**Kick-off: pneumatic one-finger sprue gripper, size 20**

Our customer supplies end-of-arm parts to builders of take-out robots for injection moulding. They want a small air gripper that pulls sprues and mouldings out of an open tool. Builders bolt it to their own frames and set it by hand for each moulding. Plan on 1,500 a year at a works cost of €24.

**Work**
- Finger swing 95°, with 0.7 N m on the closed finger at 6 bar.
- Payload 0.3 kg at 30 m/s², at 6 bar.
- Work from 1 to 45 mm thick, held between parallel faces, at up to 120 °C and without scratches.
- Closed in 0.1 s, fully open 0.25 s after the valve vents.
- Two million cycles. Picks that find no sprue must do no harm.

**Supply and surroundings**
- One 4 mm hose per gripper, M5 port, filtered air at 2.5 to 8 bar, 5 to 60 °C.
- If air is lost, it opens.
- Buyers may add a standard strap-on cylinder switch to sense the closed position.

**Fit**
- The body goes into standard 20 mm end-of-arm clamps.
- The rear takes size 20 extension tubes: M17 x 1, 8 mm long with its undercut.
- We also supply the mount to the builder's frame: M5 screws and slot nuts in two rows 15 mm apart, with at least 50 mm of adjustment.
- At most 160 mm long with the hose fitting, and 180 g complete.

**Who makes it**
We are a general machining firm with lathes, mills, saws and presses. Around us are die casters, plastics and rubber moulders, laser cutters, printers, spring makers, gear cutters, platers and anodisers, and the usual catalogue suppliers.

The designer's answer:

**How much force fits in a 20 mm body**

The standard clamp fixes the outside at 20 mm, and the finger needs 0.7 N m at 6 bar. One hose, and opening when air is lost, mean a single-acting cylinder with a spring. The spring takes force from the grip, so I size the bore with that loss included.

A 16 mm bore gives 0.6 x 201 = 121 N. I allow 17 N for the compressed spring and 7 N for the seal, which leaves 97 N. A 12 mm bore gives 68 N, or 44 N after the same losses. On the crank below that is 0.34 N m, less than half the target. Sixteen it is, in a tube turned to 19.96 mm outside. The wall is 1.98 mm, enough for an M17 x 0.75 thread at each end.

**Turning a straight push into 95°**

A rack and pinion would need a pitch radius of about 10 mm for the same stroke and would give an even 0.97 N m. It also needs teeth on two pieces, and at €24 I don't want to pay for gear cutting. A slotted stem acting directly on a pin in the finger's heel is cheaper. But the pin moves from 0.2 mm above the cylinder axis to 3.9 mm below it. With a 3 mm pin the slot would reach 5.4 mm below the axis, and the stem's radius is 4.9 mm. The slot would break out.

So I use a short link, 20 mm between pins. The hinge sits 7.5 mm above the axis, and the drive pin is 8.7 mm behind and 7.3 mm below it when open, an arm of 11.4 mm. The stroke comes to 16.7 mm. The effective lever is 7.2 mm open, 11.4 mm midway, 8.3 mm at 90° and 7.8 mm at 95°. A pin 8 mm behind and 8 mm below would have a lever of only 7.37 mm at 95°: 97 x 7.37 = 0.71 N m, or 0.68 after pin friction, which is too little. At 90° the chosen place gives 97 x 8.26 = 0.80 N m, or 64 N at the pad's middle, 12.5 mm from the hinge.

The link tilts by 11° at most, which puts about 97 x tan 11° = 19 N of side load on the piston at 6 bar. A stem of 9.85 mm running in an 18 mm guide in the head carries it. About 9 mm of stem is still in the guide when the finger is open. The same guide keeps the piston pin from walking out.

The link is laser-cut 3 mm stainless. The pins are bought needle rollers: hard, ground and cheap. The finger turns directly on its 2.5 mm pin with no bush. The pressure is (97 + 64) / (2.5 x 7.2) = 8.9 MPa at 6 bar, and 13 MPa at 8 bar, which I expect a greased anodised bore to bear, and it saves a part. Wear over two million cycles isn't shown; if the life test finds too much, the heel needs a bush.

**One jaw that follows the work**

The finger needs something to press against, for work from 1 to 45 mm thick. A jaw fixed to the head would meet thick work at a wedge angle. I make the counter jaw a clamp that slides on the tube, so that the pads are parallel at 90° whatever the thickness. Fully forward, its pad overlaps the finger's closed position by about 1 mm, so thin film is gripped too. With the bracket near the rear of the tube, the gap opens to 73 mm.

The jaw's M3 screw at 0.6 N m pulls with about 0.6 / (0.2 x 0.003) = 1,000 N. Even counting only that force on each side at a friction of 0.15, the jaw holds 300 N along the tube against 64 N of grip, or 90 N at 8 bar.

Finger and jaw use the same silicone pad, so one mould serves both. Silicone stands 120 °C and is softer than rigid plastics. Four barbed studs button it in, so a worn pad can be changed without glue.

The bracket is a flat plate with the same kind of clamp and two 62 mm slots, 15 mm apart. M5 screws can stand anywhere along 56.5 mm.

**Length, spring and air**

The 94 mm tube is two 9 mm spigots, a 36 mm piston and 40 mm for the spring. Wrapping the spring round the stem keeps the length down. Its 1 mm wire, 11 active coils and 82 mm free length give 12 N open and 17 N closed. A stiffer spring would open the finger harder but cost grip that I don't have to spare.

The picks that find nothing worry me most. The finger then runs on until a shoulder of the piston hits the head, and the finger's momentum pulls on the piston's fork through the link. I make the piston of acetal, which is light and runs well in the bore, but its fork is the weak place. A 0.7 mm drilling in the rear cap throttles the inlet. I estimate the pull at 290 N at 6 bar and 360 N at 8 bar, still to be tested. At 8 bar that is 360 / 23 mm² = 16 MPa across the eye, and about three times that at the hole's edge. Acetal's fatigue limit is around 30 MPa, and only about 20 at 60 °C, so repeated empty strokes may crack the fork. So the cap needs a one-way throttle that slows the air on its way in, but not out, until the pull stays under 20 x 23 / 3 = 150 N at 8 bar. Its size has to be found by test, and it costs a part. It also has to fit inside the cap, since only 160 - 158 = 2 mm of length is left.

A recess of 12 mm in the cap lets air behind the resting piston. At 2.5 bar it pushes with 28 N, enough to start against 12 N of spring and 7 to 10 N of seal.

The seal is a bought U-cup, and an O-ring seals each end of the tube. The spring's side vents past flats on the stem, so no rod seal is needed. A ring magnet on the piston serves the strap-on switch. With the finger closed it lies about 56 mm behind the head's collar. The jaw's back stands at 44 mm for 45 mm work, which leaves 12 mm of free tube ahead of the magnet's middle for the switch. That is why the piston is so long: with an 18 mm piston in a 76 mm tube the magnet would stop at 38 mm, under the jaw. Without a switch, the only line is the 4 mm hose into a straight push-in fitting on the axis.

**Making 1,500 a year**

Cap and head are turned from aluminium bar and then milled. Finger, jaw and bracket are milled from stock. Die casting the jaw or bracket would still leave the clamp bore, thread and slit to cut, with a die to pay for as well. The tube starts as precision-drawn cylinder tube, so the bore needs no honing. All the aluminium is anodised.

**Putting it together**

Link, pin, magnet and seal go on the piston, which enters the tube from the rear, link first, so the seal's lips trail. The cap follows. Spring and head go in from the front, with thread locker on both end threads. Air then pushes the link's eye out beyond the head, where the finger goes over it and the drive pin is pressed in. With the air let out, the spring draws the heel between the ears, and the hinge pin goes in. Jaw and bracket slide on from the rear, since neither passes the square head. Pads and clamps can be serviced in the field; the cylinder is closed for good.

**Check against the brief**

One change that I ask for, the one-way throttle in the inlet, isn't in the model that follows yet; it holds up the release.

- Torque 0.7 N m: not shown yet, since the margin is smaller than my guesses. At 95° I have 97 x 7.82 = 0.76 N m before pin friction, which takes about 0.03. That leaves 0.73, or a bare 0.70 if the seal drags with 10 N. At 90°, where parallel work is held, about 0.77 remains. The torque has to be measured, since seal drag and pin friction are guesses; if it falls short, the drive pin must move to where its lever at 95° is longer.
- Swing 95°: met, by 16.7 mm of stroke between the piston's two stops.
- Payload: met on paper if its centre lies close to the pads; work that hangs far out is to be tested. Two pads at 62 N and a friction of 0.3 hold 37 N; 0.3 x (30 + 10) asks 12 N.
- Work 1 to 45 mm: met, 0 to 73 mm.
- 120 °C: met by the pads, as silicone is good for about 200 °C. Scratches: to be tested.
- Closing and opening times: to be tested. I estimate 0.02 s and 0.16 s; an inlet slow enough for the fork makes the first about 0.02 x 360 / 150 = 0.05 s.
- Two million cycles and empty picks: missed on paper, with 38 MPa at the edge of the fork's eye at 6 bar and 47 at 8, against a limit of 30, or 20 at 60 °C; the life is to be tested. This stays open until the one-way throttle is in the cap and the life test is passed; until then lasting dry cycling should be avoided, and the throttle must not be opened up.
- Air from 2.5 to 8 bar: met on paper except for the fork, with about 0.21 N m at the low end. At 8 bar the tube's thinnest wall, 1.38 mm at its mouths, sees 0.8 x 8.6 / 1.38 = 5 MPa against a yield of at least 240; the fork's life there is to be tested.
- 5 to 60 °C: to be tested. The piston has 0.3 mm of play to allow for swelling.
- Opening on loss of air: to be tested. Near the open end only 2 to 5 N of spring force is left over the seal's drag. If the finger sticks, I need a seal with less drag, as a stiffer spring costs grip.
- Switch: provided for up to 45 mm work, as long as the switch senses within 56 - 44 = 12 mm of its front end; signal to be tested.
- Hose, M5 port, 20 mm clamps, M17 x 1 and frame rows: met, with a 4 mm push-in fitting, a 19.96 mm tube, 8 mm of thread with its undercut, and slots 15 mm apart. Adjustment: met, 56.5 mm.
- Length: met, 158 mm with fitting. Mass: met, an estimated 156 g.
- €24: not costed; that has to be done before release, with the throttle included. The bushless hinge, laser-cut link, shared pad, bought pins and as-drawn bore all serve it.

Two more trade-offs. The thin eyes bear only a light press fit, so retaining compound has to secure the hinge and drive pins. And the bracket's M5 screw needs only 2 N m, which pulls with 2,000 N and holds 600 N along the tube, where (0.156 + 0.3) x 40 asks 18 N; I estimate that above 4 N m it brings the tube's wall near yield, so the torque must go in the instructions.

design.py (build123d, millimetres) builds the pieces and their assembly, and ends with product, the parts list, where each made piece names the folder of its shop programs. Its other words: bodies: what moves as one, the first standing still; joins: how the copies of a body hold; joints: a tree, each at 0 in the pose drawn; holds_by: the pair that keeps a setting, or hand, or load; stops: copies that meet at the end of a range; loops: pins that close a linkage; springs: their two ends; order: each copy with the way it comes from, and how far; show: about six seconds of the product at work; stands: false if it is held, hung or bolted down; mounted: what a wall, door or bench holds; comes_out: pulls right out; yearly: how many are made in a year; spec: the ratings, loads, sizes and flows of such a product; turn: leaves its place by turning; aside: pushed off its place meanwhile; drives: what moves each axis; tools: tool points with their payload.

FILE: design.py
"""Pneumatic one-finger gripper, size 20, with its counter jaw and slotted bracket, clamped together for use.

Air drives the piston forward, a link turns the finger's heel about the hinge pin, and the finger swings
up and back against the counter jaw. A spring opens it when the air is let out.
"""
from math import asin, atan2, cos, hypot, pi, radians, sin, sqrt, tan

from build123d import *


CLAMP_BORE = 20  # 20 H8, the standard size of end-of-arm clamps
EDGE = 0.3  # broken edges and lead-ins
SEAM = 0.15  # edges where tube and head meet
BEVEL = 0.2  # edges of the head's block and of the finger's sides
TOOL_NOSE = 0.4  # radius at turned shoulders
FORK_LEAD_IN = 0.4  # at the mouths of both slits, and on the heel's tip

# The three pins are needle rollers, graded 0 to 0.002 under size, and each is pressed in until it is flush
PRESS = 0.01  # their seats in aluminium are reamed this much under, all that the thin eyes bear; retaining compound secures both
PRESS_IN_ACETAL = 0.03
RUN = 0.05  # their bearings are reamed this much over, and greased
ROLLER_SHORT = 0.2  # DIN 5402-3 lengths are this much under a round size

# Tube
TUBE_D = CLAMP_BORE - 0.04
TUBE_L = 94
BORE = 16  # precision-drawn cylinder tube, H9 and Ra 0.4 inside
END_THREAD, END_PITCH = 17, 0.75  # M17 x 0.75 at both ends
END_CORE = 16.4  # class 7H: the crests clear the piston seal's free lip
END_THREAD_DEPTH, END_CORE_DEPTH = 10, 11.5
BORE_LEAD_IN = 1  # a cone of 11 degrees that lets the piston seal in
MOUTH_D, MOUTH_L = 17.2, 4  # centres cap and head, and the end seals press on it

# Threaded spigots of rear cap and head
SPIGOT_L = 9
REGISTER_D, REGISTER_L = MOUTH_D - 0.04, 2  # a plain land that fits the tube's mouth
GLAND_D, GLAND_W = 15.6, 1.5  # thread relief and O-ring groove in one
GLAND_END = REGISTER_L + GLAND_W
THREAD_CHAMFER = 0.6
ORING_BORE, ORING_CORD = 15.5, 1

# Rear cap
CAP_D, CAP_L = 18.5, 5.5
CAP_FLATS, CAP_FLATS_L = 17, 4.5  # for a 17 mm spanner
CAP_CLOCKING, FITTING_CLOCKING = -45, 45  # where the flats come to lie when the threads are tight
MOUNT_THREAD, MOUNT_PITCH, MOUNT_L = 17, 1, 8  # M17 x 1 x 8, for size 20 extension tubes
MOUNT_DEPTH, MOUNT_ROOT, THREAD_ANGLE = 0.6, 0.2, 60  # the groove of class 6g
UNDERCUT_D, UNDERCUT_W = 15.5, 1.5
CAP_END = -CAP_L - MOUNT_L
PORT_THREAD, PORT_PITCH, PORT_THREAD_L = 5, 0.8, 6  # M5 air port
PORT_CORE, PORT_DEPTH = 4.2, 18.5
THROTTLE_D = 0.7
RECESS_D, RECESS_DEPTH = 12, 1  # lets the air behind the resting piston
DRILL_POINT = 140

# Head; its origin, the back of the square block, is x = 0 of the product
COLLAR_L = 9
BLOCK_W, BLOCK_L, BLOCK_R = 20, 9, 2
EAR_GAP, EAR_R, NOTCH_X, NOTCH_R = 12, 2, 2.8, 0.5
HINGE_X, HINGE_Z, HINGE_D = 6.5, 7.5, 2.5
POCKET_X, POCKET_TOP, POCKET_BOTTOM, POCKET_R = 1, 8.8, -8.6, 2.3  # the heel swings in it, and its walls keep the drive pin in
CAVITY_X, CAVITY_H = -5, 15.4  # the pocket's deeper part, inside the collar
GUIDE_D = 10  # guides the piston's stem and keeps the piston pin in
FLARE_D, FLARE_L = 11.5, 3  # the guide widens at its front, where the link dips
PILOT_D, PILOT_L, PILOT_LEAD_IN = 12.5, 8, 1  # centres the spring and stops the piston
HEAD_END = -COLLAR_L - SPIGOT_L - PILOT_L

# Finger; its origin lies on the hinge
SWING = 95
FINGER_W, FINGER_ROOT, FINGER_TIP, FINGER_TIP_R = 20, 3.3, 21, 1.5
FINGER_FACE = BLOCK_W / 2 - HINGE_Z
FINGER_SLOPE = 17.3
HEEL_W = EAR_GAP - 0.2
HEEL_R = 2.5
HEEL_X, HEEL_Z = -8.7, -7.3  # the drive pin
KNUCKLE_X, KNUCKLE_R = -2.7, 1
THROAT_Z, THROAT_R = -0.7, 3.6  # the heel's hollow edge clears the head's web
SLIT_W, SLIT_END = 4.3, 2
PIN_D = 3
HINGE_PIN_L, DRIVE_PIN_L = BLOCK_W - ROLLER_SHORT, EAR_GAP - ROLLER_SHORT

# Pads, and their seats in finger and counter jaw
PAD_L, PAD_W, PAD_T, PAD_R, PAD_DRAFT = 15.5, 19.5, 2.4, 1, 3
FINGER_PAD_X, JAW_PAD_X = 12.5, 19.5  # a pad's middle, from the hinge and from the tube's axis
GRID_ROWS, GRID_COLUMNS, GRID_PITCH = 12, 15, 1.2
NUB_D, NUB_H = 1.15, 0.15
STUD_PITCH_X, STUD_PITCH_Y = 7, 9
STUD_D, STUD_NECK, STUD_LEAD_IN = 3, 1.4, 0.5
BARB_D, BARB_TIP_D, BARB_RIM, BARB_H = 3.8, 2.4, 0.3, 1.3
TAIL_L, TAIL_END_D = 12, 2  # each barb is moulded with a tail to pull it through by, which is then cut off
STUD_SINK_D = 5.5
SEAT_T = 2.8  # wall behind a pad
RELIEF_W, RELIEF_BACK, RELIEF_R = 16, 7, 3  # pocket behind a pad; it starts RELIEF_BACK from the pad's middle

# Link and piston; the piston's origin is its back face
LINK_L, LINK_W, LINK_T = 20, 5, 3
PISTON_D, PISTON_L = BORE - 0.3, 36  # acetal; the play covers the bore's coat, 60 C and the squeeze of an overtightened clamp; the length keeps the magnet behind the jaw
GROOVE_D = 10
SEAL_X, SEAL_GROOVE_W, SEAL_W = 4.5, 3.5, 3
SEAL_LIP, SEAL_SPREAD_OUT, SEAL_SPREAD_IN = 0.8, 0.15, 0.25  # the free lips stand this far past bore and groove
MAGNET_X, MAGNET_GROOVE_W = 10.5, 4.2  # for a strapped-on switch
MAGNET_D, MAGNET_W, MAGNET_GAP = 15.4, 4, 0.5
STEM_D, STEM_FLATS = GUIDE_D - 0.15, 8  # the flats vent the spring's room
FORK_SLIT_W = LINK_T + 0.3  # keeps the link in the middle of the heel's wider slit
FORK_NOSE = 5  # ahead of the piston pin
FORK_BACK = LINK_W / 2 + 0.25  # behind it: the slit's floor stops the link where the pin's lead-in finds its eye
PISTON_PIN_L = STEM_FLATS - ROLLER_SHORT

# Return spring: 12 N open, 17 N closed
SPRING_D, SPRING_WIRE, SPRING_COILS, SPRING_FREE = 15, 1, 11, 82

# Counter jaw; its origin is the middle of the bore, on the pad's side
JAW_W, JAW_T = 25, 7
JAW_TAIL, JAW_TAIL_W, JAW_SHOULDER, JAW_FRONT, JAW_TIP = -23, 14, -13.5, 9, 28
JAW_CORNER_R, JAW_NECK_R, JAW_TIP_R = 2, 3, 0.5
JAW_SLOPE_X, JAW_SLOPE = 12, 15
JAW_SLIT = 1.5
JAW_SCREW, JAW_SCREW_X, JAW_SCREW_SEAT = 3, -17, -4
JAW_SCREW_L, JAW_CORE_D, JAW_TAP_DEPTH, JAW_DRILL_DEPTH = 10, 2.5, 11, 12  # from the screw's seat
JAW_CLEARANCE_D, JAW_SINK_D = 3.4, 6

# Bracket; its origin is the middle of the bore, on one face
BRACKET_L, BRACKET_W, BRACKET_T = 100, 25, 10
BRACKET_END = BRACKET_W / 2 - BRACKET_L
BRACKET_CORNER_R = 0.5
SLOT_L, SLOT_W, SLOT_PITCH, SLOT_X = 62, 5.5, 15, -52.5  # for M5 screws and the slot nuts of a frame profile
LUG_X, LUG_Y, LUG_R = -11, -17, 3
BRACKET_SLIT = 2
BRACKET_SCREW, BRACKET_SCREW_Y = 5, -13.5
BRACKET_SCREW_L, BRACKET_CLEARANCE_D, BRACKET_CORE_D = 20, 5.3, 4.2
BRACKET_TAP_DEPTH, BRACKET_DRILL_DEPTH = 21.3, 22.6

# Push-in fitting, M5 to 4 mm hose; its origin is the face that seals on the cap
FITTING_HEX, FITTING_HEX_L, FITTING_D, FITTING_L = 10, 7.5, 9.5, 11.5
FITTING_RIM = 1  # the rim of the insert that guides the release ring
FITTING_THREAD_L, FITTING_BORE, HOSE_D = 4, 2.5, 4
WASHER_D, WASHER_T = 8, 0.5
RING_D, RING_T, RING_LIFT = 10, 2.2, 0.6
RING_SLEEVE_D, RING_SLEEVE_L, RING_BEAD_D, RING_BEAD_L = 6, 4, 6.8, 0.8

ISO_4762 = {3: (5.5, 2.5), 5: (8.5, 4)}  # head and key of the socket cap screws


def pin_x(angle):
    """Where the piston pin stands when the finger has closed by this angle."""
    a = radians(angle)
    x = HINGE_X + HEEL_X * cos(a) - HEEL_Z * sin(a)
    z = HINGE_Z + HEEL_X * sin(a) + HEEL_Z * cos(a)
    return x - sqrt(LINK_L**2 - z**2)


# Places along the tube, with the finger open
AXIS_Z = -BRACKET_END
TUBE_X = -COLLAR_L - TUBE_L
PISTON_X = TUBE_X + SPIGOT_L
SPRING_X = PISTON_X + PISTON_L
SPRING_FITTED = HEAD_END + PILOT_L - SPRING_X
STROKE = pin_x(SWING) - pin_x(0)
PISTON_PIN_X = pin_x(0) - PISTON_X
PISTON_STOP_X = HEAD_END - STROKE - PISTON_X
PISTON_NOSE_X = PISTON_PIN_X + FORK_NOSE
JAW_X, BRACKET_X = -17.5, -81  # front faces of both clamps, set on the tube for work about 16 mm thick

ALONG_X = (0, 90, 0)
FROM_BASE = (Align.CENTER, Align.CENTER, Align.MIN)
FROM_TOP = (Align.CENTER, Align.CENTER, Align.MAX)


def outline(corners):
    """A face from corners (x, y) or, rounded, (x, y, radius)."""
    with BuildSketch() as face:
        Polygon(*[corner[:2] for corner in corners], align=None)
        for x, y, radius in (corner for corner in corners if len(corner) == 3):
            fillet(face.vertices().sort_by_distance((x, y, 0))[0], radius)
    return face.sketch


def point_length(diameter):
    """Length of a drill's point."""
    return diameter / 2 / tan(radians(DRILL_POINT / 2))


def spigot_corners(shoulder, way):
    """Half section of a threaded spigot, from its shoulder to its end; way is +1 or -1 along x."""
    r, register, gland = END_THREAD / 2, REGISTER_D / 2, GLAND_D / 2
    steps = [(0, register), (REGISTER_L, register), (REGISTER_L, gland), (GLAND_END, gland), (GLAND_END, r - EDGE), (GLAND_END + EDGE, r),
             (SPIGOT_L - THREAD_CHAMFER, r), (SPIGOT_L, r - THREAD_CHAMFER)]
    return [(shoulder + way * x, y) for x, y in steps]


def heel_corner(x, z):
    """Where a line from (x, z) along the heel's upper side meets the finger's back, both tangent to the heel's round."""
    upper = atan2(z - HEEL_Z, x - HEEL_X) - asin(HEEL_R / hypot(x - HEEL_X, z - HEEL_Z))
    back = radians(FINGER_SLOPE)
    reach = HEEL_R / sin((upper - back) / 2)
    return HEEL_X - reach * cos((upper + back) / 2), HEEL_Z - reach * sin((upper + back) / 2)


def finger_back(x):
    """Height of the finger's sloping back."""
    return HEEL_Z - HEEL_R / cos(radians(FINGER_SLOPE)) + (x - HEEL_X) * tan(radians(FINGER_SLOPE))


FINGER_CORNERS = [(FINGER_TIP, FINGER_FACE), (KNUCKLE_X, FINGER_FACE, KNUCKLE_R), (KNUCKLE_X, THROAT_Z, THROAT_R),
                  (*heel_corner(KNUCKLE_X, THROAT_Z), HEEL_R), (FINGER_TIP, finger_back(FINGER_TIP), FINGER_TIP_R)]

PLATE_CORNERS = [(FINGER_TIP, FINGER_FACE), (FINGER_ROOT, FINGER_FACE), (FINGER_ROOT, finger_back(FINGER_ROOT)), FINGER_CORNERS[-1]]

# Seen from above, each cheek of the heel is bevelled at 45 degrees: a zigzag across both tips
CHEEK_W = (HEEL_W - SLIT_W) / 2
CHEEK_POINT_X = HEEL_X - HEEL_R + FORK_LEAD_IN - CHEEK_W / 2
CHEEK_PITCH = SLIT_W + CHEEK_W
LEAD_IN_CORNERS = [(CHEEK_POINT_X + (0 if step % 2 else CHEEK_PITCH / 2), step * CHEEK_PITCH / 2) for step in range(-2, 3)]

BLOCK_CORNERS = [(BLOCK_W / 2, BLOCK_W / 2, EDGE), (-BLOCK_W / 2, BLOCK_W / 2, EDGE),
                 (-BLOCK_W / 2, -BLOCK_W / 2, BLOCK_R), (BLOCK_W / 2, -BLOCK_W / 2, BLOCK_R)]

JAW_SIDE = [(JAW_TIP, FINGER_W / 2, JAW_TIP_R), (JAW_FRONT + (JAW_W - FINGER_W) / 2, FINGER_W / 2, JAW_NECK_R),
            (JAW_FRONT, JAW_W / 2, JAW_CORNER_R), (JAW_SHOULDER, JAW_W / 2, JAW_CORNER_R), (JAW_TAIL, JAW_TAIL_W / 2, JAW_CORNER_R)]
JAW_CORNERS = JAW_SIDE + [(x, -y, r) for x, y, r in reversed(JAW_SIDE)]

BRACKET_CORNERS = [(BRACKET_W / 2, BRACKET_W / 2, BRACKET_W / 2), (BRACKET_END, BRACKET_W / 2, BRACKET_CORNER_R),
                   (BRACKET_END, -BRACKET_W / 2, BRACKET_CORNER_R), (LUG_X, -BRACKET_W / 2, LUG_R),
                   (LUG_X, LUG_Y, BRACKET_CORNER_R), (BRACKET_W / 2, LUG_Y, BRACKET_CORNER_R)]


def tapped_hole(thread_d, thread_depth, core_d, core_depth):
    """What a drill and a tap take out, from the origin downward."""
    with BuildPart() as hole:
        Cylinder(thread_d / 2, thread_depth, align=FROM_TOP)
        Cylinder(core_d / 2, core_depth, align=FROM_TOP)
        with Locations((0, 0, -core_depth)):
            Cone(0, core_d / 2, point_length(core_d), align=FROM_TOP)
    return hole.part


def pad_seat():
    """What is cut away behind a pad: the relief pocket and four sunk holes with lead-ins. The origin is the middle of the pad's back."""
    with BuildPart() as cutout:
        with BuildSketch(Plane.XY.offset(-SEAT_T)):
            with Locations((PAD_L - RELIEF_BACK, 0)):
                RectangleRounded(2 * PAD_L, RELIEF_W, RELIEF_R)
        extrude(amount=-BLOCK_W / 2)
        with GridLocations(STUD_PITCH_X, STUD_PITCH_Y, 2, 2):
            Cylinder(STUD_D / 2, STUD_NECK, align=FROM_TOP)
            Cone(STUD_D / 2, STUD_D / 2 + STUD_LEAD_IN, STUD_LEAD_IN, align=FROM_TOP)
            with Locations((0, 0, -STUD_NECK)):
                Cylinder(STUD_SINK_D / 2, SEAT_T - STUD_NECK, align=FROM_TOP)
    return cutout.part


def make_tube():
    r, mouth, thread, core = TUBE_D / 2, MOUTH_D / 2, END_THREAD / 2, END_CORE / 2
    end = [(SEAM, r), (0, r - SEAM), (0, mouth + EDGE), (2 * EDGE, mouth), (MOUTH_L, mouth), (MOUTH_L + mouth - thread, thread),
           (END_THREAD_DEPTH, thread), (END_THREAD_DEPTH, core), (END_CORE_DEPTH, core), (END_CORE_DEPTH + BORE_LEAD_IN, BORE / 2)]
    with BuildPart() as tube:
        revolve(outline(end + [(TUBE_L - x, y) for x, y in reversed(end)]), axis=Axis.X)
    return tube.part


def make_rear_cap():
    r, mount, undercut = CAP_D / 2, MOUNT_THREAD / 2, UNDERCUT_D / 2
    thread_end = -CAP_L - UNDERCUT_W
    port = tapped_hole(PORT_THREAD, PORT_THREAD_L, PORT_CORE, PORT_DEPTH)
    root, height = MOUNT_ROOT / 2, 1.1 * MOUNT_DEPTH
    flank = height * tan(radians(THREAD_ANGLE / 2))
    with BuildPart() as groove:
        with BuildLine() as helix:
            Helix(MOUNT_PITCH, MOUNT_PITCH, mount, direction=(1, 0, 0))
        with BuildSketch(Plane(helix.line @ 0, x_dir=(1, 0, 0), z_dir=(0, -1, 0))):
            with Locations((0, -MOUNT_DEPTH)):
                Polygon((-root, 0), (root, 0), (root + flank, height), (-root - flank, height), align=None)
        sweep(path=helix.line, is_frenet=True)
    with BuildPart() as cap:
        revolve(outline([(CAP_END, 0), (CAP_END, mount - THREAD_CHAMFER), (CAP_END + THREAD_CHAMFER, mount),
                         (thread_end - THREAD_CHAMFER, mount), (thread_end, mount - THREAD_CHAMFER), (thread_end, undercut),
                         (-CAP_L, undercut), (-CAP_L, r - EDGE), (-CAP_L + EDGE, r), (0, r),
                         *spigot_corners(0, 1), (SPIGOT_L, 0)][::-1]), axis=Axis.X)
        with Locations(*[(CAP_END + turn * MOUNT_PITCH, 0, 0) for turn in range(-1, MOUNT_L - 1)]):
            add(groove.part, mode=Mode.SUBTRACT)
        # Spanner flats
        with Locations(*[(-CAP_L, 0, side * (CAP_FLATS + CAP_D) / 2) for side in (1, -1)]):
            Box(CAP_FLATS_L, CAP_D, CAP_D, align=(Align.MIN, Align.CENTER, Align.CENTER), mode=Mode.SUBTRACT)
        # Air way: port, throttle and recess
        with Locations(Plane((CAP_END, 0, 0), z_dir=(-1, 0, 0))):
            add(port, mode=Mode.SUBTRACT)
            Cone(0, PORT_THREAD / 2 + EDGE, PORT_THREAD / 2 + EDGE, align=FROM_TOP, mode=Mode.SUBTRACT)
        with Locations(Plane.YZ.offset(SPIGOT_L)):
            CounterBoreHole(THROTTLE_D / 2, RECESS_D / 2, RECESS_DEPTH)
    return cap.part


def make_head():
    r, pilot, guide, flare = TUBE_D / 2, PILOT_D / 2, GUIDE_D / 2, FLARE_D / 2
    # The square that the block is milled to, bevelled in front and rounded over the ears
    with BuildPart() as block:
        extrude(Plane.YZ.offset(HEAD_END) * outline(BLOCK_CORNERS), amount=BLOCK_L - HEAD_END)
        chamfer(block.faces().sort_by(Axis.X)[-1].edges(), BEVEL)
        side = outline([(HEAD_END, -BLOCK_W), (BLOCK_L, -BLOCK_W), (BLOCK_L, BLOCK_W / 2, EAR_R), (HEAD_END, BLOCK_W / 2)])
        extrude(Plane.XZ * side, amount=BLOCK_W, both=True, mode=Mode.INTERSECT)
    with BuildPart() as head:
        # Turned blank: block, collar, threaded spigot and spring pilot, with the stem's guide and its flare
        revolve(outline([(BLOCK_L, flare), (BLOCK_L, BLOCK_W), (0, BLOCK_W), (0, r, TOOL_NOSE), (-COLLAR_L + SEAM, r), (-COLLAR_L, r - SEAM),
                         *spigot_corners(-COLLAR_L, -1), (HEAD_END + PILOT_L, pilot), (HEAD_END + PILOT_LEAD_IN, pilot), (HEAD_END, pilot - EDGE),
                         (HEAD_END, guide + EDGE), (HEAD_END + EDGE, guide), (CAVITY_X - FLARE_L, guide), (CAVITY_X, flare)]), axis=Axis.X)
        add(block.part, mode=Mode.INTERSECT)
        # Pocket that the heel retreats into, in two depths
        with BuildSketch(Plane.YZ.offset(CAVITY_X)):
            RectangleRounded(EAR_GAP, CAVITY_H, POCKET_R)
        extrude(amount=BLOCK_L - CAVITY_X, mode=Mode.SUBTRACT)
        with BuildSketch(Plane.YZ.offset(POCKET_X)):
            with Locations((0, (POCKET_TOP + POCKET_BOTTOM) / 2)):
                RectangleRounded(EAR_GAP, POCKET_TOP - POCKET_BOTTOM, POCKET_R)
        extrude(amount=BLOCK_L, mode=Mode.SUBTRACT)
        # Notch between the ears, and a lead-in round pocket and notch
        with BuildSketch():
            with Locations((NOTCH_X + BLOCK_L / 2, 0)):
                RectangleRounded(BLOCK_L, EAR_GAP, NOTCH_R)
        extrude(amount=BLOCK_W, mode=Mode.SUBTRACT)
        with BuildSketch(Plane.YZ.offset(BLOCK_L)):
            with Locations((0, POCKET_BOTTOM + BLOCK_W)):
                RectangleRounded(EAR_GAP + 2 * EDGE, 2 * (BLOCK_W + EDGE), POCKET_R + EDGE)
        extrude(amount=-EDGE, taper=45, mode=Mode.SUBTRACT)
        # Hinge pin, tight in both ears
        with Locations(*[Plane((HINGE_X, side * BLOCK_W / 2, HINGE_Z), z_dir=(0, side, 0)) for side in (1, -1)]):
            CounterSinkHole((HINGE_D - PRESS) / 2, HINGE_D / 2 + EDGE, BLOCK_W / 2, counter_sink_angle=90)
    return head.part


def make_finger():
    seat = pad_seat()
    with BuildPart() as finger:
        extrude(Plane.XZ * outline(FINGER_CORNERS), amount=FINGER_W / 2, both=True)
        # The heel is narrower than the plate, and slit for the link
        to_heel = (Align.MAX, Align.CENTER, Align.CENTER)
        with Locations(*[(FINGER_ROOT, side * (HEEL_W + FINGER_W) / 2, 0) for side in (1, -1)]):
            Box(FINGER_TIP, FINGER_W, 2 * FINGER_TIP, align=to_heel, mode=Mode.SUBTRACT)
        with Locations((SLIT_END, 0, 0)):
            Box(FINGER_TIP, SLIT_W, 2 * FINGER_TIP, align=to_heel, mode=Mode.SUBTRACT)
        sides = finger.faces().filter_by(Plane.XZ).sort_by(Axis.Y)
        chamfer(sides[0].edges() + sides[-1].edges(), BEVEL)
        # The heel's tips lead it between the ears, and the link into the slit
        behind = [(-FINGER_TIP, CHEEK_PITCH), (-FINGER_TIP, -CHEEK_PITCH)]
        extrude(outline(LEAD_IN_CORNERS + behind), amount=FINGER_TIP, both=True, mode=Mode.SUBTRACT)
        # Hinge bearing, anodised and greased, and drive pin seat, with lead-ins on the side that the pins enter from
        with Locations(Plane((0, HEEL_W / 2, 0), z_dir=(0, 1, 0))):
            CounterSinkHole((HINGE_D + RUN) / 2, HINGE_D / 2 + EDGE, HEEL_W, counter_sink_angle=90)
        with Locations(Plane((HEEL_X, HEEL_W / 2, HEEL_Z), z_dir=(0, 1, 0))):
            CounterSinkHole((PIN_D - PRESS) / 2, PIN_D / 2 + EDGE, HEEL_W, counter_sink_angle=90)
        with Locations((FINGER_PAD_X, 0, FINGER_FACE)):
            add(seat, mode=Mode.SUBTRACT)  # the same seat as in the counter jaw
    return finger.part


def make_piston():
    r, groove, pilot, stem = PISTON_D / 2, GROOVE_D / 2, PILOT_D / 2, STEM_D / 2
    grooves = [corner for x, w in ((SEAL_X, SEAL_GROOVE_W), (MAGNET_X, MAGNET_GROOVE_W))
               for corner in ((x, r), (x, groove), (x + w, groove), (x + w, r))]
    with BuildPart() as piston:
        revolve(outline([(0, 0), (0, r - EDGE), (EDGE, r), *grooves, (PISTON_L - EDGE, r), (PISTON_L, r - EDGE),
                         (PISTON_L, pilot), (PISTON_STOP_X - PILOT_LEAD_IN, pilot), (PISTON_STOP_X, pilot - EDGE), (PISTON_STOP_X, stem),
                         (PISTON_NOSE_X - 2 * EDGE, stem), (PISTON_NOSE_X, stem - 2 * EDGE), (PISTON_NOSE_X, 0)][::-1]), axis=Axis.X)
        # Vent flats, and the fork for the link
        to_nose = (Align.MIN, Align.CENTER, Align.CENTER)
        with Locations(*[(PISTON_STOP_X, side * (STEM_FLATS + PILOT_D) / 2, 0) for side in (1, -1)]):
            Box(PISTON_NOSE_X, PILOT_D, PILOT_D, align=to_nose, mode=Mode.SUBTRACT)
        with Locations((PISTON_PIN_X - FORK_BACK, 0, 0)):
            Box(PISTON_NOSE_X, FORK_SLIT_W, PILOT_D, align=to_nose, mode=Mode.SUBTRACT)
        mouth = FORK_SLIT_W / 2 + FORK_LEAD_IN
        lead_in = outline([(PISTON_NOSE_X - mouth, 0), (PISTON_NOSE_X, -mouth), (PISTON_NOSE_X, mouth)])
        extrude(lead_in, amount=STEM_D, both=True, mode=Mode.SUBTRACT)
        with Locations(Plane((PISTON_PIN_X, STEM_FLATS / 2, 0), z_dir=(0, 1, 0))):
            CounterSinkHole((PIN_D - PRESS_IN_ACETAL) / 2, PIN_D / 2 + EDGE, STEM_FLATS, counter_sink_angle=90)
    return piston.part


def make_link():
    with BuildPart() as link:
        with BuildSketch():
            with Locations((LINK_L / 2, 0)):
                SlotCenterToCenter(LINK_L, LINK_W)
        extrude(amount=LINK_T / 2, both=True)
        with Locations((0, 0, LINK_T / 2), (LINK_L, 0, LINK_T / 2)):
            CounterSinkHole((PIN_D + RUN) / 2, PIN_D / 2 + EDGE, counter_sink_angle=90)
    return link.part


def make_return_spring():
    with BuildPart() as spring:
        with BuildSketch():
            Circle(SPRING_D / 2)
            Circle(SPRING_D / 2 - SPRING_WIRE, mode=Mode.SUBTRACT)
        extrude(amount=SPRING_FITTED)
    return spring.part


def make_pad():
    """As it is once fitted, with its four tails cut off."""
    with BuildPart() as nub:
        with BuildSketch(Plane.XZ):
            with BuildLine():
                crown = TangentArc((0, NUB_H), (NUB_D / 4, NUB_H / 2), tangent=(1, 0))
                TangentArc(crown @ 1, (NUB_D / 2, 0), tangent=crown % 1)
                Polyline((NUB_D / 2, 0), (0, 0), (0, NUB_H))
            make_face()
        revolve()
    with BuildPart() as pad:
        with BuildSketch():
            RectangleRounded(PAD_L, PAD_W, PAD_R)
        extrude(amount=PAD_T, taper=PAD_DRAFT)
        fillet(pad.faces().sort_by(Axis.Z)[-1].edges(), EDGE)
        # Grid of non-slip nubs
        with Locations((0, 0, PAD_T)):
            with GridLocations(GRID_PITCH, GRID_PITCH, GRID_ROWS, GRID_COLUMNS):
                add(nub.part)
        # Four barbed studs button the pad to its seat
        with GridLocations(STUD_PITCH_X, STUD_PITCH_Y, 2, 2):
            Cylinder(STUD_D / 2, STUD_NECK, align=FROM_TOP)
            with Locations((0, 0, -STUD_NECK)):
                Cylinder(BARB_D / 2, BARB_RIM, align=FROM_TOP)
            with Locations((0, 0, -STUD_NECK - BARB_RIM)):
                Cone(BARB_TIP_D / 2, BARB_D / 2, BARB_H - BARB_RIM, align=FROM_TOP)
    return pad.part


def pad_as_moulded():
    """The pad with a tail on each barb; the tails stand out behind the seat before the barbs touch it."""
    fitted = make_pad()
    with BuildPart() as pad:
        add(fitted)
        with Locations((0, 0, -STUD_NECK - BARB_H)):
            with GridLocations(STUD_PITCH_X, STUD_PITCH_Y, 2, 2):
                Cone(TAIL_END_D / 2, BARB_TIP_D / 2, TAIL_L, align=FROM_TOP)
    return pad.part


def make_counter_jaw():
    seat, thread = pad_seat(), tapped_hole(JAW_SCREW, JAW_TAP_DEPTH, JAW_CORE_D, JAW_DRILL_DEPTH)
    with BuildPart() as jaw:
        with BuildSketch():
            add(outline(JAW_CORNERS))
            Circle(CLAMP_BORE / 2, mode=Mode.SUBTRACT)
        extrude(amount=-JAW_T)
        chamfer([edge for face in jaw.faces().filter_by(Plane.XY) for edge in face.edges()], EDGE)
        # The tongue tapers behind its pad
        rise = (JAW_TIP - JAW_SLOPE_X) * tan(radians(JAW_SLOPE))
        taper = outline([(JAW_SLOPE_X, -JAW_T), (JAW_TIP, -JAW_T), (JAW_TIP, rise - JAW_T)])
        extrude(Plane.XZ * taper, amount=JAW_W / 2, both=True, mode=Mode.SUBTRACT)
        with Locations((JAW_PAD_X, 0, 0)):
            add(seat, mode=Mode.SUBTRACT)
        # Clamp: sunk screw, blind thread in the far half, slit
        with Locations(Plane((JAW_SCREW_X, JAW_SCREW_SEAT, -JAW_T / 2), z_dir=(0, -1, 0))):
            Cylinder(JAW_SINK_D / 2, JAW_W / 2, align=FROM_BASE, mode=Mode.SUBTRACT)
            Cylinder(JAW_CLEARANCE_D / 2, -JAW_SCREW_SEAT, align=FROM_TOP, mode=Mode.SUBTRACT)
            add(thread, mode=Mode.SUBTRACT)
        Box(-JAW_TAIL, JAW_SLIT, JAW_T, align=(Align.MAX, Align.CENTER, Align.MAX), mode=Mode.SUBTRACT)
    return jaw.part


def make_bracket():
    thread = tapped_hole(BRACKET_SCREW, BRACKET_TAP_DEPTH, BRACKET_CORE_D, BRACKET_DRILL_DEPTH)
    with BuildPart() as bracket:
        with BuildSketch():
            add(outline(BRACKET_CORNERS))
            Circle(CLAMP_BORE / 2, mode=Mode.SUBTRACT)
            with Locations((SLOT_X, SLOT_PITCH / 2), (SLOT_X, -SLOT_PITCH / 2)):
                SlotOverall(SLOT_L, SLOT_W, mode=Mode.SUBTRACT)
        extrude(amount=-BRACKET_T)
        chamfer([edge for face in bracket.faces().filter_by(Plane.XY) for edge in face.edges()], EDGE)
        # Clamp: clearance in the outer lug, blind thread in the inner one, slit
        with Locations(Plane((BRACKET_W / 2, BRACKET_SCREW_Y, -BRACKET_T / 2), z_dir=(1, 0, 0))):
            Hole(BRACKET_CLEARANCE_D / 2, BRACKET_W / 2)
            add(thread, mode=Mode.SUBTRACT)
        Box(BRACKET_SLIT, -LUG_Y, BRACKET_T, align=(Align.CENTER, Align.MAX, Align.MAX), mode=Mode.SUBTRACT)
    return bracket.part


def make_cap_screw(d, length):
    head_d, key = ISO_4762[d]
    with BuildPart() as screw:
        Cylinder(head_d / 2, d, align=FROM_BASE)
        chamfer(screw.edges().sort_by(Axis.Z)[-1], d / 10)
        Cylinder(d / 2, length, align=FROM_TOP)
        with BuildSketch(Plane.XY.offset(d)):
            RegularPolygon(key / 2, 6, major_radius=False)
        extrude(amount=-d / 2, mode=Mode.SUBTRACT)
    return screw.part


def make_needle_roller(d, length):
    """DIN 5402-3, form B: hardened and lapped, with flat ends."""
    with BuildPart() as roller:
        Cylinder(d / 2, length, align=FROM_TOP)
        fillet(roller.edges().filter_by(GeomType.CIRCLE), d / 10)
    return roller.part


def make_end_seal():
    with BuildPart() as ring:
        Torus((ORING_BORE + ORING_CORD) / 2, ORING_CORD / 2)
    return ring.part


def make_piston_seal():
    """A U-cup whose lips face the inlet, and spread a little wider than groove and bore."""
    inner, outer, lip = GROOVE_D / 2, BORE / 2, SEAL_LIP
    inner_lip, outer_lip = inner - SEAL_SPREAD_IN, outer + SEAL_SPREAD_OUT
    with BuildPart() as seal:
        revolve(outline([(0, inner_lip), (SEAL_W / 2, inner), (SEAL_W, inner), (SEAL_W, outer - 2 * SEAL_SPREAD_OUT),
                         (0, outer_lip), (0, outer_lip - lip), (SEAL_W / 2, outer - 1.5 * lip),
                         (SEAL_W / 2, inner + 1.5 * lip), (0, inner_lip + lip)]), axis=Axis.X)
    return seal.part


def make_magnet():
    """A rubber-bonded ring, split so that it opens over the piston."""
    with BuildPart() as magnet:
        with BuildSketch(Plane.YZ):
            Circle(MAGNET_D / 2)
            Circle(GROOVE_D / 2, mode=Mode.SUBTRACT)
            Rectangle(MAGNET_GAP, MAGNET_D, align=(Align.CENTER, Align.MIN), mode=Mode.SUBTRACT)
        extrude(amount=MAGNET_W)
    return magnet.part


def make_fitting():
    corner = FITTING_HEX / 2 / cos(radians(30))
    bevel, rim = corner - FITTING_D / 2, FITTING_L - FITTING_RIM
    with BuildPart() as fitting:
        with BuildSketch():
            RegularPolygon(corner, 6)
        extrude(amount=FITTING_L)
        blank = [(0, 0), (WASHER_D / 2, 0), (WASHER_D / 2, WASHER_T), (FITTING_D / 2, WASHER_T), (corner, WASHER_T + bevel / 2),
                 (corner, FITTING_HEX_L - bevel / 2), (FITTING_D / 2, FITTING_HEX_L), (FITTING_D / 2, rim - EDGE), (FITTING_D / 2 - EDGE, rim),
                 (FITTING_D / 2, rim), (FITTING_D / 2, FITTING_L, 2 * EDGE), (0, FITTING_L)]
        revolve(Plane.XZ * outline(blank), mode=Mode.INTERSECT)
        Cylinder(PORT_THREAD / 2, FITTING_THREAD_L, align=FROM_TOP)
        with Locations((0, 0, FITTING_L)):
            CounterBoreHole(HOSE_D / 2, RING_SLEEVE_D / 2, RING_SLEEVE_L, FITTING_L - 2 * WASHER_T)
            Hole(FITTING_BORE / 2)
        with Locations((0, 0, FITTING_L - RING_SLEEVE_L)):
            Cylinder(RING_BEAD_D / 2, RING_LIFT + RING_BEAD_L, align=FROM_BASE, mode=Mode.SUBTRACT)
    return fitting.part


def make_release_ring():
    with BuildPart() as ring:
        with Locations((0, 0, RING_LIFT)):
            Cylinder(RING_D / 2, RING_T, align=FROM_BASE)
            fillet(ring.edges().filter_by(GeomType.CIRCLE), 2 * EDGE)
            Cylinder(RING_SLEEVE_D / 2, RING_SLEEVE_L, align=FROM_TOP)
        with Locations((0, 0, RING_LIFT - RING_SLEEVE_L)):
            Cylinder(RING_BEAD_D / 2, RING_BEAD_L, align=FROM_BASE)
        with Locations((0, 0, RING_LIFT + RING_T)):
            CounterSinkHole(HOSE_D / 2, RING_SLEEVE_D / 2, counter_sink_angle=90)
    return ring.part


HINGE = (HINGE_X, 0, AXIS_Z + HINGE_Z)
DRIVE_PIN = (HINGE_X + HEEL_X, 0, AXIS_Z + HINGE_Z + HEEL_Z)
PISTON_PIN = (pin_x(0), 0, AXIS_Z)

if __name__ == "__main__":
    def on_axis(x):
        return Location((x, 0, AXIS_Z))

    def flush(point, width):
        """A pin along y, whose end lies in the far face of a piece of this width."""
        return Location(point, (-90, 0, 0)) * Location((0, 0, width / 2))

    pad, end_seal = make_pad(), make_end_seal()
    at_cap = on_axis(TUBE_X) * Rotation(CAP_CLOCKING, 0, 0)
    at_port = on_axis(TUBE_X) * Rotation(FITTING_CLOCKING, 0, 0) * Location((CAP_END, 0, 0), (0, -90, 0))
    at_link = Location(Plane(PISTON_PIN, x_dir=Vector(DRIVE_PIN) - Vector(PISTON_PIN), z_dir=(0, 1, 0)))
    at_jaw = Location(Plane((JAW_X, 0, AXIS_Z), x_dir=(0, 0, 1), z_dir=(1, 0, 0)))
    at_bracket = Location(Plane((BRACKET_X - BRACKET_T, 0, AXIS_Z), x_dir=(0, 0, 1), z_dir=(-1, 0, 0)))

    assembly = Compound(children=[
        on_axis(TUBE_X) * make_tube(),  # Tube-1
        at_cap * make_rear_cap(),  # Rear cap-1
        on_axis(0) * make_head(),  # Head-1
        on_axis(TUBE_X + GLAND_END - GLAND_W / 2) * Rotation(*ALONG_X) * end_seal,  # End seal-1
        on_axis(-COLLAR_L - GLAND_END + GLAND_W / 2) * Rotation(*ALONG_X) * end_seal,  # End seal-2
        at_port * make_fitting(),  # Fitting-1
        at_port * Location((0, 0, FITTING_L)) * make_release_ring(),  # Release ring-1
        on_axis(PISTON_X) * make_piston(),  # Piston-1
        on_axis(PISTON_X + SEAL_X + SEAL_GROOVE_W - SEAL_W) * make_piston_seal(),  # Piston seal-1
        on_axis(PISTON_X + MAGNET_X + (MAGNET_GROOVE_W - MAGNET_W) / 2) * make_magnet(),  # Magnet ring-1
        on_axis(SPRING_X) * Rotation(*ALONG_X) * make_return_spring(),  # Return spring-1
        flush(PISTON_PIN, STEM_FLATS) * make_needle_roller(PIN_D, PISTON_PIN_L),  # Piston pin-1
        at_link * make_link(),  # Link-1
        flush(DRIVE_PIN, HEEL_W) * make_needle_roller(PIN_D, DRIVE_PIN_L),  # Drive pin-1
        flush(HINGE, BLOCK_W) * make_needle_roller(HINGE_D, HINGE_PIN_L),  # Hinge pin-1
        Location(HINGE) * make_finger(),  # Finger-1
        Location(HINGE) * Location((FINGER_PAD_X, 0, FINGER_FACE)) * pad,  # Pad-1
        at_jaw * make_counter_jaw(),  # Counter jaw-1
        at_jaw * Location((JAW_PAD_X, 0, 0)) * pad,  # Pad-2
        at_jaw * Location((JAW_SCREW_X, JAW_SCREW_SEAT, -JAW_T / 2), (90, 0, 0)) * make_cap_screw(JAW_SCREW, JAW_SCREW_L),  # Jaw screw-1
        at_bracket * make_bracket(),  # Bracket-1
        at_bracket * Location((BRACKET_W / 2, BRACKET_SCREW_Y, -BRACKET_T / 2), ALONG_X) * make_cap_screw(BRACKET_SCREW, BRACKET_SCREW_L),  # Bracket screw-1
    ])

ALUMINIUM, ACETAL = "aluminium 6061-T6", "acetal (POM)"
GOLD, BLUE, BLACK = "#d08a3e anodised aluminium", "#12a5dc anodised aluminium", "#1c1f28 anodised aluminium"
FITTING = "push-in fitting PC4-M5, straight, with face washer"
FORWARD, BACKWARD, FAR_SIDE, UP = [1, 0, 0], [-1, 0, 0], [0, 1, 0], [0, 0, 1]
FREE_TUBE = JAW_X - JAW_T - BRACKET_X  # between bracket and counter jaw
WORKING_BAR, HIGHEST_BAR = 6, 8
TORQUE = 0.7  # N m on the closed finger at the working pressure
HOLD_BACK = 24  # N that spring (17) and seal (7) take from the piston at the end of its stroke
STEEL_DENSITY = 0.00785  # g/mm3


def thrust(bar):
    """Newtons on the piston."""
    return round(bar / 10 * pi * BORE**2 / 4)


def needle_roller(d, length):
    return {"bought": f"hardened steel pin, needle roller DIN 5402-3 B {d} x {length:g} G2", "material": "bearing steel 100Cr6", "finish": "steel",
            "grams": round(STEEL_DENSITY * pi * d**2 / 4 * length, 2)}


def end_thread(male, start, end):
    return {"male": male, "d": END_THREAD, "pitch": END_PITCH, "from": [start, 0, 0], "to": [end, 0, 0]}


# Air holds the piston on its front stop while the finger is pinned: seen from the link, the cylinder stands a stroke further back
PISTON_OUT = {copy: [-STROKE, 0, 0] for copy in ("Tube-1", "Rear cap-1", "Head-1", "End seal-1", "End seal-2", "Fitting-1", "Release ring-1")}

product = {
    "name": "Pneumatic one-finger sprue gripper, size 20",
    "yearly": 1500,
    "pieces": {
        "Tube": {"folder": "tube", "material": ALUMINIUM, "finish": BLUE,
                 "threads": [end_thread(False, MOUTH_L, END_THREAD_DEPTH), end_thread(False, TUBE_L - MOUTH_L, TUBE_L - END_THREAD_DEPTH)]},
        "Rear cap": {"folder": "rear_cap", "material": ALUMINIUM, "finish": GOLD, "threads": [end_thread(True, GLAND_END, SPIGOT_L)]},
        "Head": {"folder": "head", "material": ALUMINIUM, "finish": GOLD, "threads": [end_thread(True, -COLLAR_L - GLAND_END, -COLLAR_L - SPIGOT_L)]},
        "Finger": {"folder": "finger", "material": ALUMINIUM, "finish": GOLD},
        "Piston": {"folder": "piston", "material": ACETAL, "finish": "white plastic"},
        "Link": {"folder": "link", "material": "stainless steel 304", "finish": "stainless steel"},
        "Return spring": {"folder": "return_spring", "material": "stainless steel 304", "finish": "stainless steel"},
        "Pad": {"folder": "pad", "material": "silicone", "finish": "#2b36cf rubber"},
        "Counter jaw": {"folder": "counter_jaw", "material": ALUMINIUM, "finish": GOLD},
        "Bracket": {"folder": "bracket", "material": ALUMINIUM, "finish": BLACK},
        "Hinge pin": needle_roller(HINGE_D, HINGE_PIN_L),
        "Drive pin": needle_roller(PIN_D, DRIVE_PIN_L),
        "Piston pin": needle_roller(PIN_D, PISTON_PIN_L),
        "Jaw screw": {"bought": f"ISO4762 M{JAW_SCREW}x{JAW_SCREW_L}", "finish": "stainless steel"},
        "Bracket screw": {"bought": f"ISO4762 M{BRACKET_SCREW}x{BRACKET_SCREW_L}", "finish": "blackened steel"},
        "End seal": {"bought": f"ORING {ORING_BORE}x{ORING_CORD}", "material": "rubber NBR", "finish": "black rubber"},
        "Piston seal": {"bought": "pneumatic piston lip seal, U-cup 16 x 10 x 3, NBR", "material": "rubber NBR", "finish": "black rubber", "grams": 0.4},
        "Magnet ring": {"bought": "split ring magnet for 16 mm cylinders, 15.4 x 10 x 4, ferrite in NBR", "material": "rubber NBR",
                        "finish": "#3b332e rubber", "grams": 1.6},  # the rubber is filled with ferrite
        "Fitting": {"bought": FITTING, "material": "brass", "finish": "nickel", "grams": 5,
                    "threads": [{"male": True, "d": PORT_THREAD, "pitch": PORT_PITCH, "from": [0, 0, 0], "to": [0, 0, -FITTING_THREAD_L]}]},
        "Release ring": {"bought": FITTING, "material": ACETAL, "finish": "black plastic", "grams": 0.3},
    },
    "bodies": {
        "bracket": ["Bracket-1", "Bracket screw-1"],
        "cylinder": ["Tube-1", "Rear cap-1", "Head-1", "End seal-1", "End seal-2", "Fitting-1", "Release ring-1", "Hinge pin-1", "Return spring-1"],
        "piston": ["Piston-1", "Piston seal-1", "Magnet ring-1", "Piston pin-1"],
        "link": ["Link-1"],
        "finger": ["Finger-1", "Drive pin-1", "Pad-1"],
        "counter jaw": ["Counter jaw-1", "Jaw screw-1", "Pad-2"],
    },
    "joins": [["Hinge pin-1", "Head-1", "press"], ["Drive pin-1", "Finger-1", "press"], ["Piston pin-1", "Piston-1", "press"],
              ["Pad-1", "Finger-1", "snap"], ["Pad-2", "Counter jaw-1", "snap"]],  # buttoned: each barb is pulled through its hole by its tail
    "joints": [
        {"name": "tube", "type": "turn-slide", "on": "bracket", "moves": "cylinder", "at": [BRACKET_X, 0, AXIS_Z], "axis": FORWARD,
         "range": {"slide": [-FREE_TUBE, BRACKET_X - BRACKET_T - TUBE_X], "turn": [-180, 180]}, "comes_out": True, "holds_by": ["Bracket-1", "Tube-1"]},
        {"name": "jaw", "type": "turn-slide", "on": "cylinder", "moves": "counter jaw", "at": [JAW_X, 0, AXIS_Z], "axis": FORWARD,
         "range": {"slide": [-FREE_TUBE, -JAW_X], "turn": [-180, 180]}, "holds_by": ["Counter jaw-1", "Tube-1"]},
        {"name": "finger", "type": "hinge", "on": "cylinder", "moves": "finger", "at": HINGE, "axis": [0, -1, 0], "range": [0, SWING]},
        {"name": "piston", "type": "slide", "on": "cylinder", "moves": "piston", "at": [PISTON_X, 0, AXIS_Z], "axis": FORWARD, "range": [0, STROKE]},
        {"name": "link", "type": "hinge", "on": "piston", "moves": "link", "at": PISTON_PIN, "axis": FAR_SIDE},
    ],
    "loops": [{"between": ["link", "finger"], "at": DRIVE_PIN, "axis": FAR_SIDE}],
    "stops": [{"joint": "piston", "at": 0, "between": ["Piston-1", "Rear cap-1"]},
              {"joint": "piston", "at": STROKE, "between": ["Piston-1", "Head-1"]},
              {"joint": "jaw.slide", "at": -JAW_X, "between": ["Counter jaw-1", "Head-1"]},
              {"joint": "jaw.slide", "at": -FREE_TUBE, "between": ["Counter jaw-1", "Bracket-1"]},
              {"joint": "tube.slide", "at": -FREE_TUBE, "between": ["Counter jaw-1", "Bracket-1"]}],
    "springs": [{"copy": "Return spring-1", "from": ["piston", [SPRING_X, 0, AXIS_Z]], "to": ["cylinder", [SPRING_X + SPRING_FITTED, 0, AXIS_Z]]}],
    # Supply: filtered air at 2.5 to 8 bar from the robot's 3/2 valve, through the fitting, the port and the throttle to the piston.
    # The 16 mm bore gives 121 N at 6 bar and 161 N at 8 bar. There is no cable, board or sensor; loss of air opens the finger.
    "drives": [{"joint": "piston", "by": ["Tube-1", "Piston-1"], "rated": thrust(WORKING_BAR) - HOLD_BACK, "peak": thrust(HIGHEST_BAR) - HOLD_BACK, "speed": 750}],
    "tools": [{"on": "Pad-1", "at": [HINGE_X + FINGER_PAD_X, 0, AXIS_Z + BLOCK_W / 2 + PAD_T], "payload_kg": 0.3}],
    # Bore, seals, stem and the link's rear eye get food-grade PTFE grease as they go in. Drive pin and hinge pin go in dry, and get a drop of
    # wicking retaining compound at each end; when that has cured, the hinge and the link's front eye are greased through the heel's slit.
    "order": [
        {"group": "piston", "steps": [
            {"put": ["Piston-1"]},
            {"put": ["Link-1"], "from": FORWARD, "travel": 15},  # up to the slit's floor
            {"put": ["Piston pin-1"], "from": FAR_SIDE, "travel": 15},  # pressed flush, with the other flat on the anvil
            {"put": ["Magnet ring-1"], "from": BACKWARD, "travel": 20},
            {"put": ["Piston seal-1"], "from": BACKWARD, "travel": 12}]},
        {"group": "cap", "steps": [
            {"put": ["Rear cap-1"]},
            {"put": ["End seal-1"], "from": FORWARD, "travel": 12}]},
        {"group": "head", "steps": [
            {"put": ["Head-1"]},
            {"put": ["End seal-2"], "from": BACKWARD, "travel": 20}]},
        {"group": "finger", "steps": [
            {"put": ["Finger-1"]},
            {"put": ["Pad-1"], "from": UP, "travel": 20}]},  # pulled home by its tails, which are then cut off
        {"group": "jaw", "steps": [
            {"put": ["Counter jaw-1"]},
            {"put": ["Pad-2"], "from": FORWARD, "travel": 20}]},  # likewise
        {"put": ["Tube-1"]},
        {"put": ["@piston"], "from": BACKWARD, "travel": 108},  # link first, so that the seal enters by its heel and its lips trail
        {"put": ["@cap"], "from": BACKWARD, "travel": 15},  # the thread is wiped clean; screwed home with thread locker
        {"put": ["Return spring-1"], "from": FORWARD, "travel": 65},
        {"put": ["@head"], "from": FORWARD, "travel": 55},  # over link and stem, against the spring; screwed home with thread locker
        {"put": ["Fitting-1", "Release ring-1"], "from": BACKWARD, "travel": 10},
        {"put": ["@finger"], "from": FORWARD, "travel": 20, "aside": PISTON_OUT},  # the link's eye stands clear of the head, and is turned to suit the ears
        {"put": ["Drive pin-1"], "from": FAR_SIDE, "travel": 20, "aside": PISTON_OUT},  # pressed flush, with the other cheek on the anvil; compound on both ends, wiped off the cheeks
        {"put": ["Hinge pin-1"], "from": FAR_SIDE, "travel": 25},  # with the air let out, so that the spring has drawn the heel between the ears
        {"put": ["@jaw"], "from": BACKWARD, "travel": 123},
        {"put": ["Jaw screw-1"], "from": FAR_SIDE, "travel": 25},  # 0.6 N m, with removable thread locker
        {"put": ["Bracket-1"], "from": BACKWARD, "travel": 50},
        {"put": ["Bracket screw-1"], "from": UP, "travel": 25},  # 2 N m, with removable thread locker
    ],
    "show": [
        {"move": {"tube.slide": -12, "tube.turn": 35}, "seconds": 0.9},
        {"move": {"tube.slide": 0, "tube.turn": 0, "jaw.slide": 14}, "seconds": 1},
        {"move": {"piston": STROKE}, "seconds": 0.7},
        {"move": {"piston": STROKE}, "seconds": 0.4},
        {"move": {"piston": 0}, "seconds": 0.7},
        {"move": {"piston": STROKE}, "seconds": 0.7},
        {"move": {"piston": STROKE}, "seconds": 0.4},
        {"move": {"piston": 0}, "seconds": 0.7},
        {"move": {"jaw.slide": 0}, "seconds": 0.7},
    ],
    "stands": False,
    "mounted": ["Bracket-1"],
    "spec": {
        "grams": 156,
        "work": [{"drive": "piston", "by": "fluid", "out": "finger", "travel": SWING, "newtons": 1000 * TORQUE, "rated": thrust(WORKING_BAR)}],
        "flows": [{"of": "air", "bar": HIGHEST_BAR, "in": [TUBE_X + CAP_END - FITTING_L, 0, AXIS_Z], "out": [PISTON_X - RECESS_DEPTH / 2, 0, AXIS_Z], "bore": THROTTLE_D}],
        "loads": [{"in": "Tube-1", "bar": HIGHEST_BAR}, {"joint": "finger", "newton_metres": TORQUE},
                  {"on": "Pad-2", "newtons": 1000 * TORQUE / FINGER_PAD_X, "way": BACKWARD}],
        "mates": [["Rear cap-1", "M17x1"], ["Rear cap-1", "M5"]],
    },
}
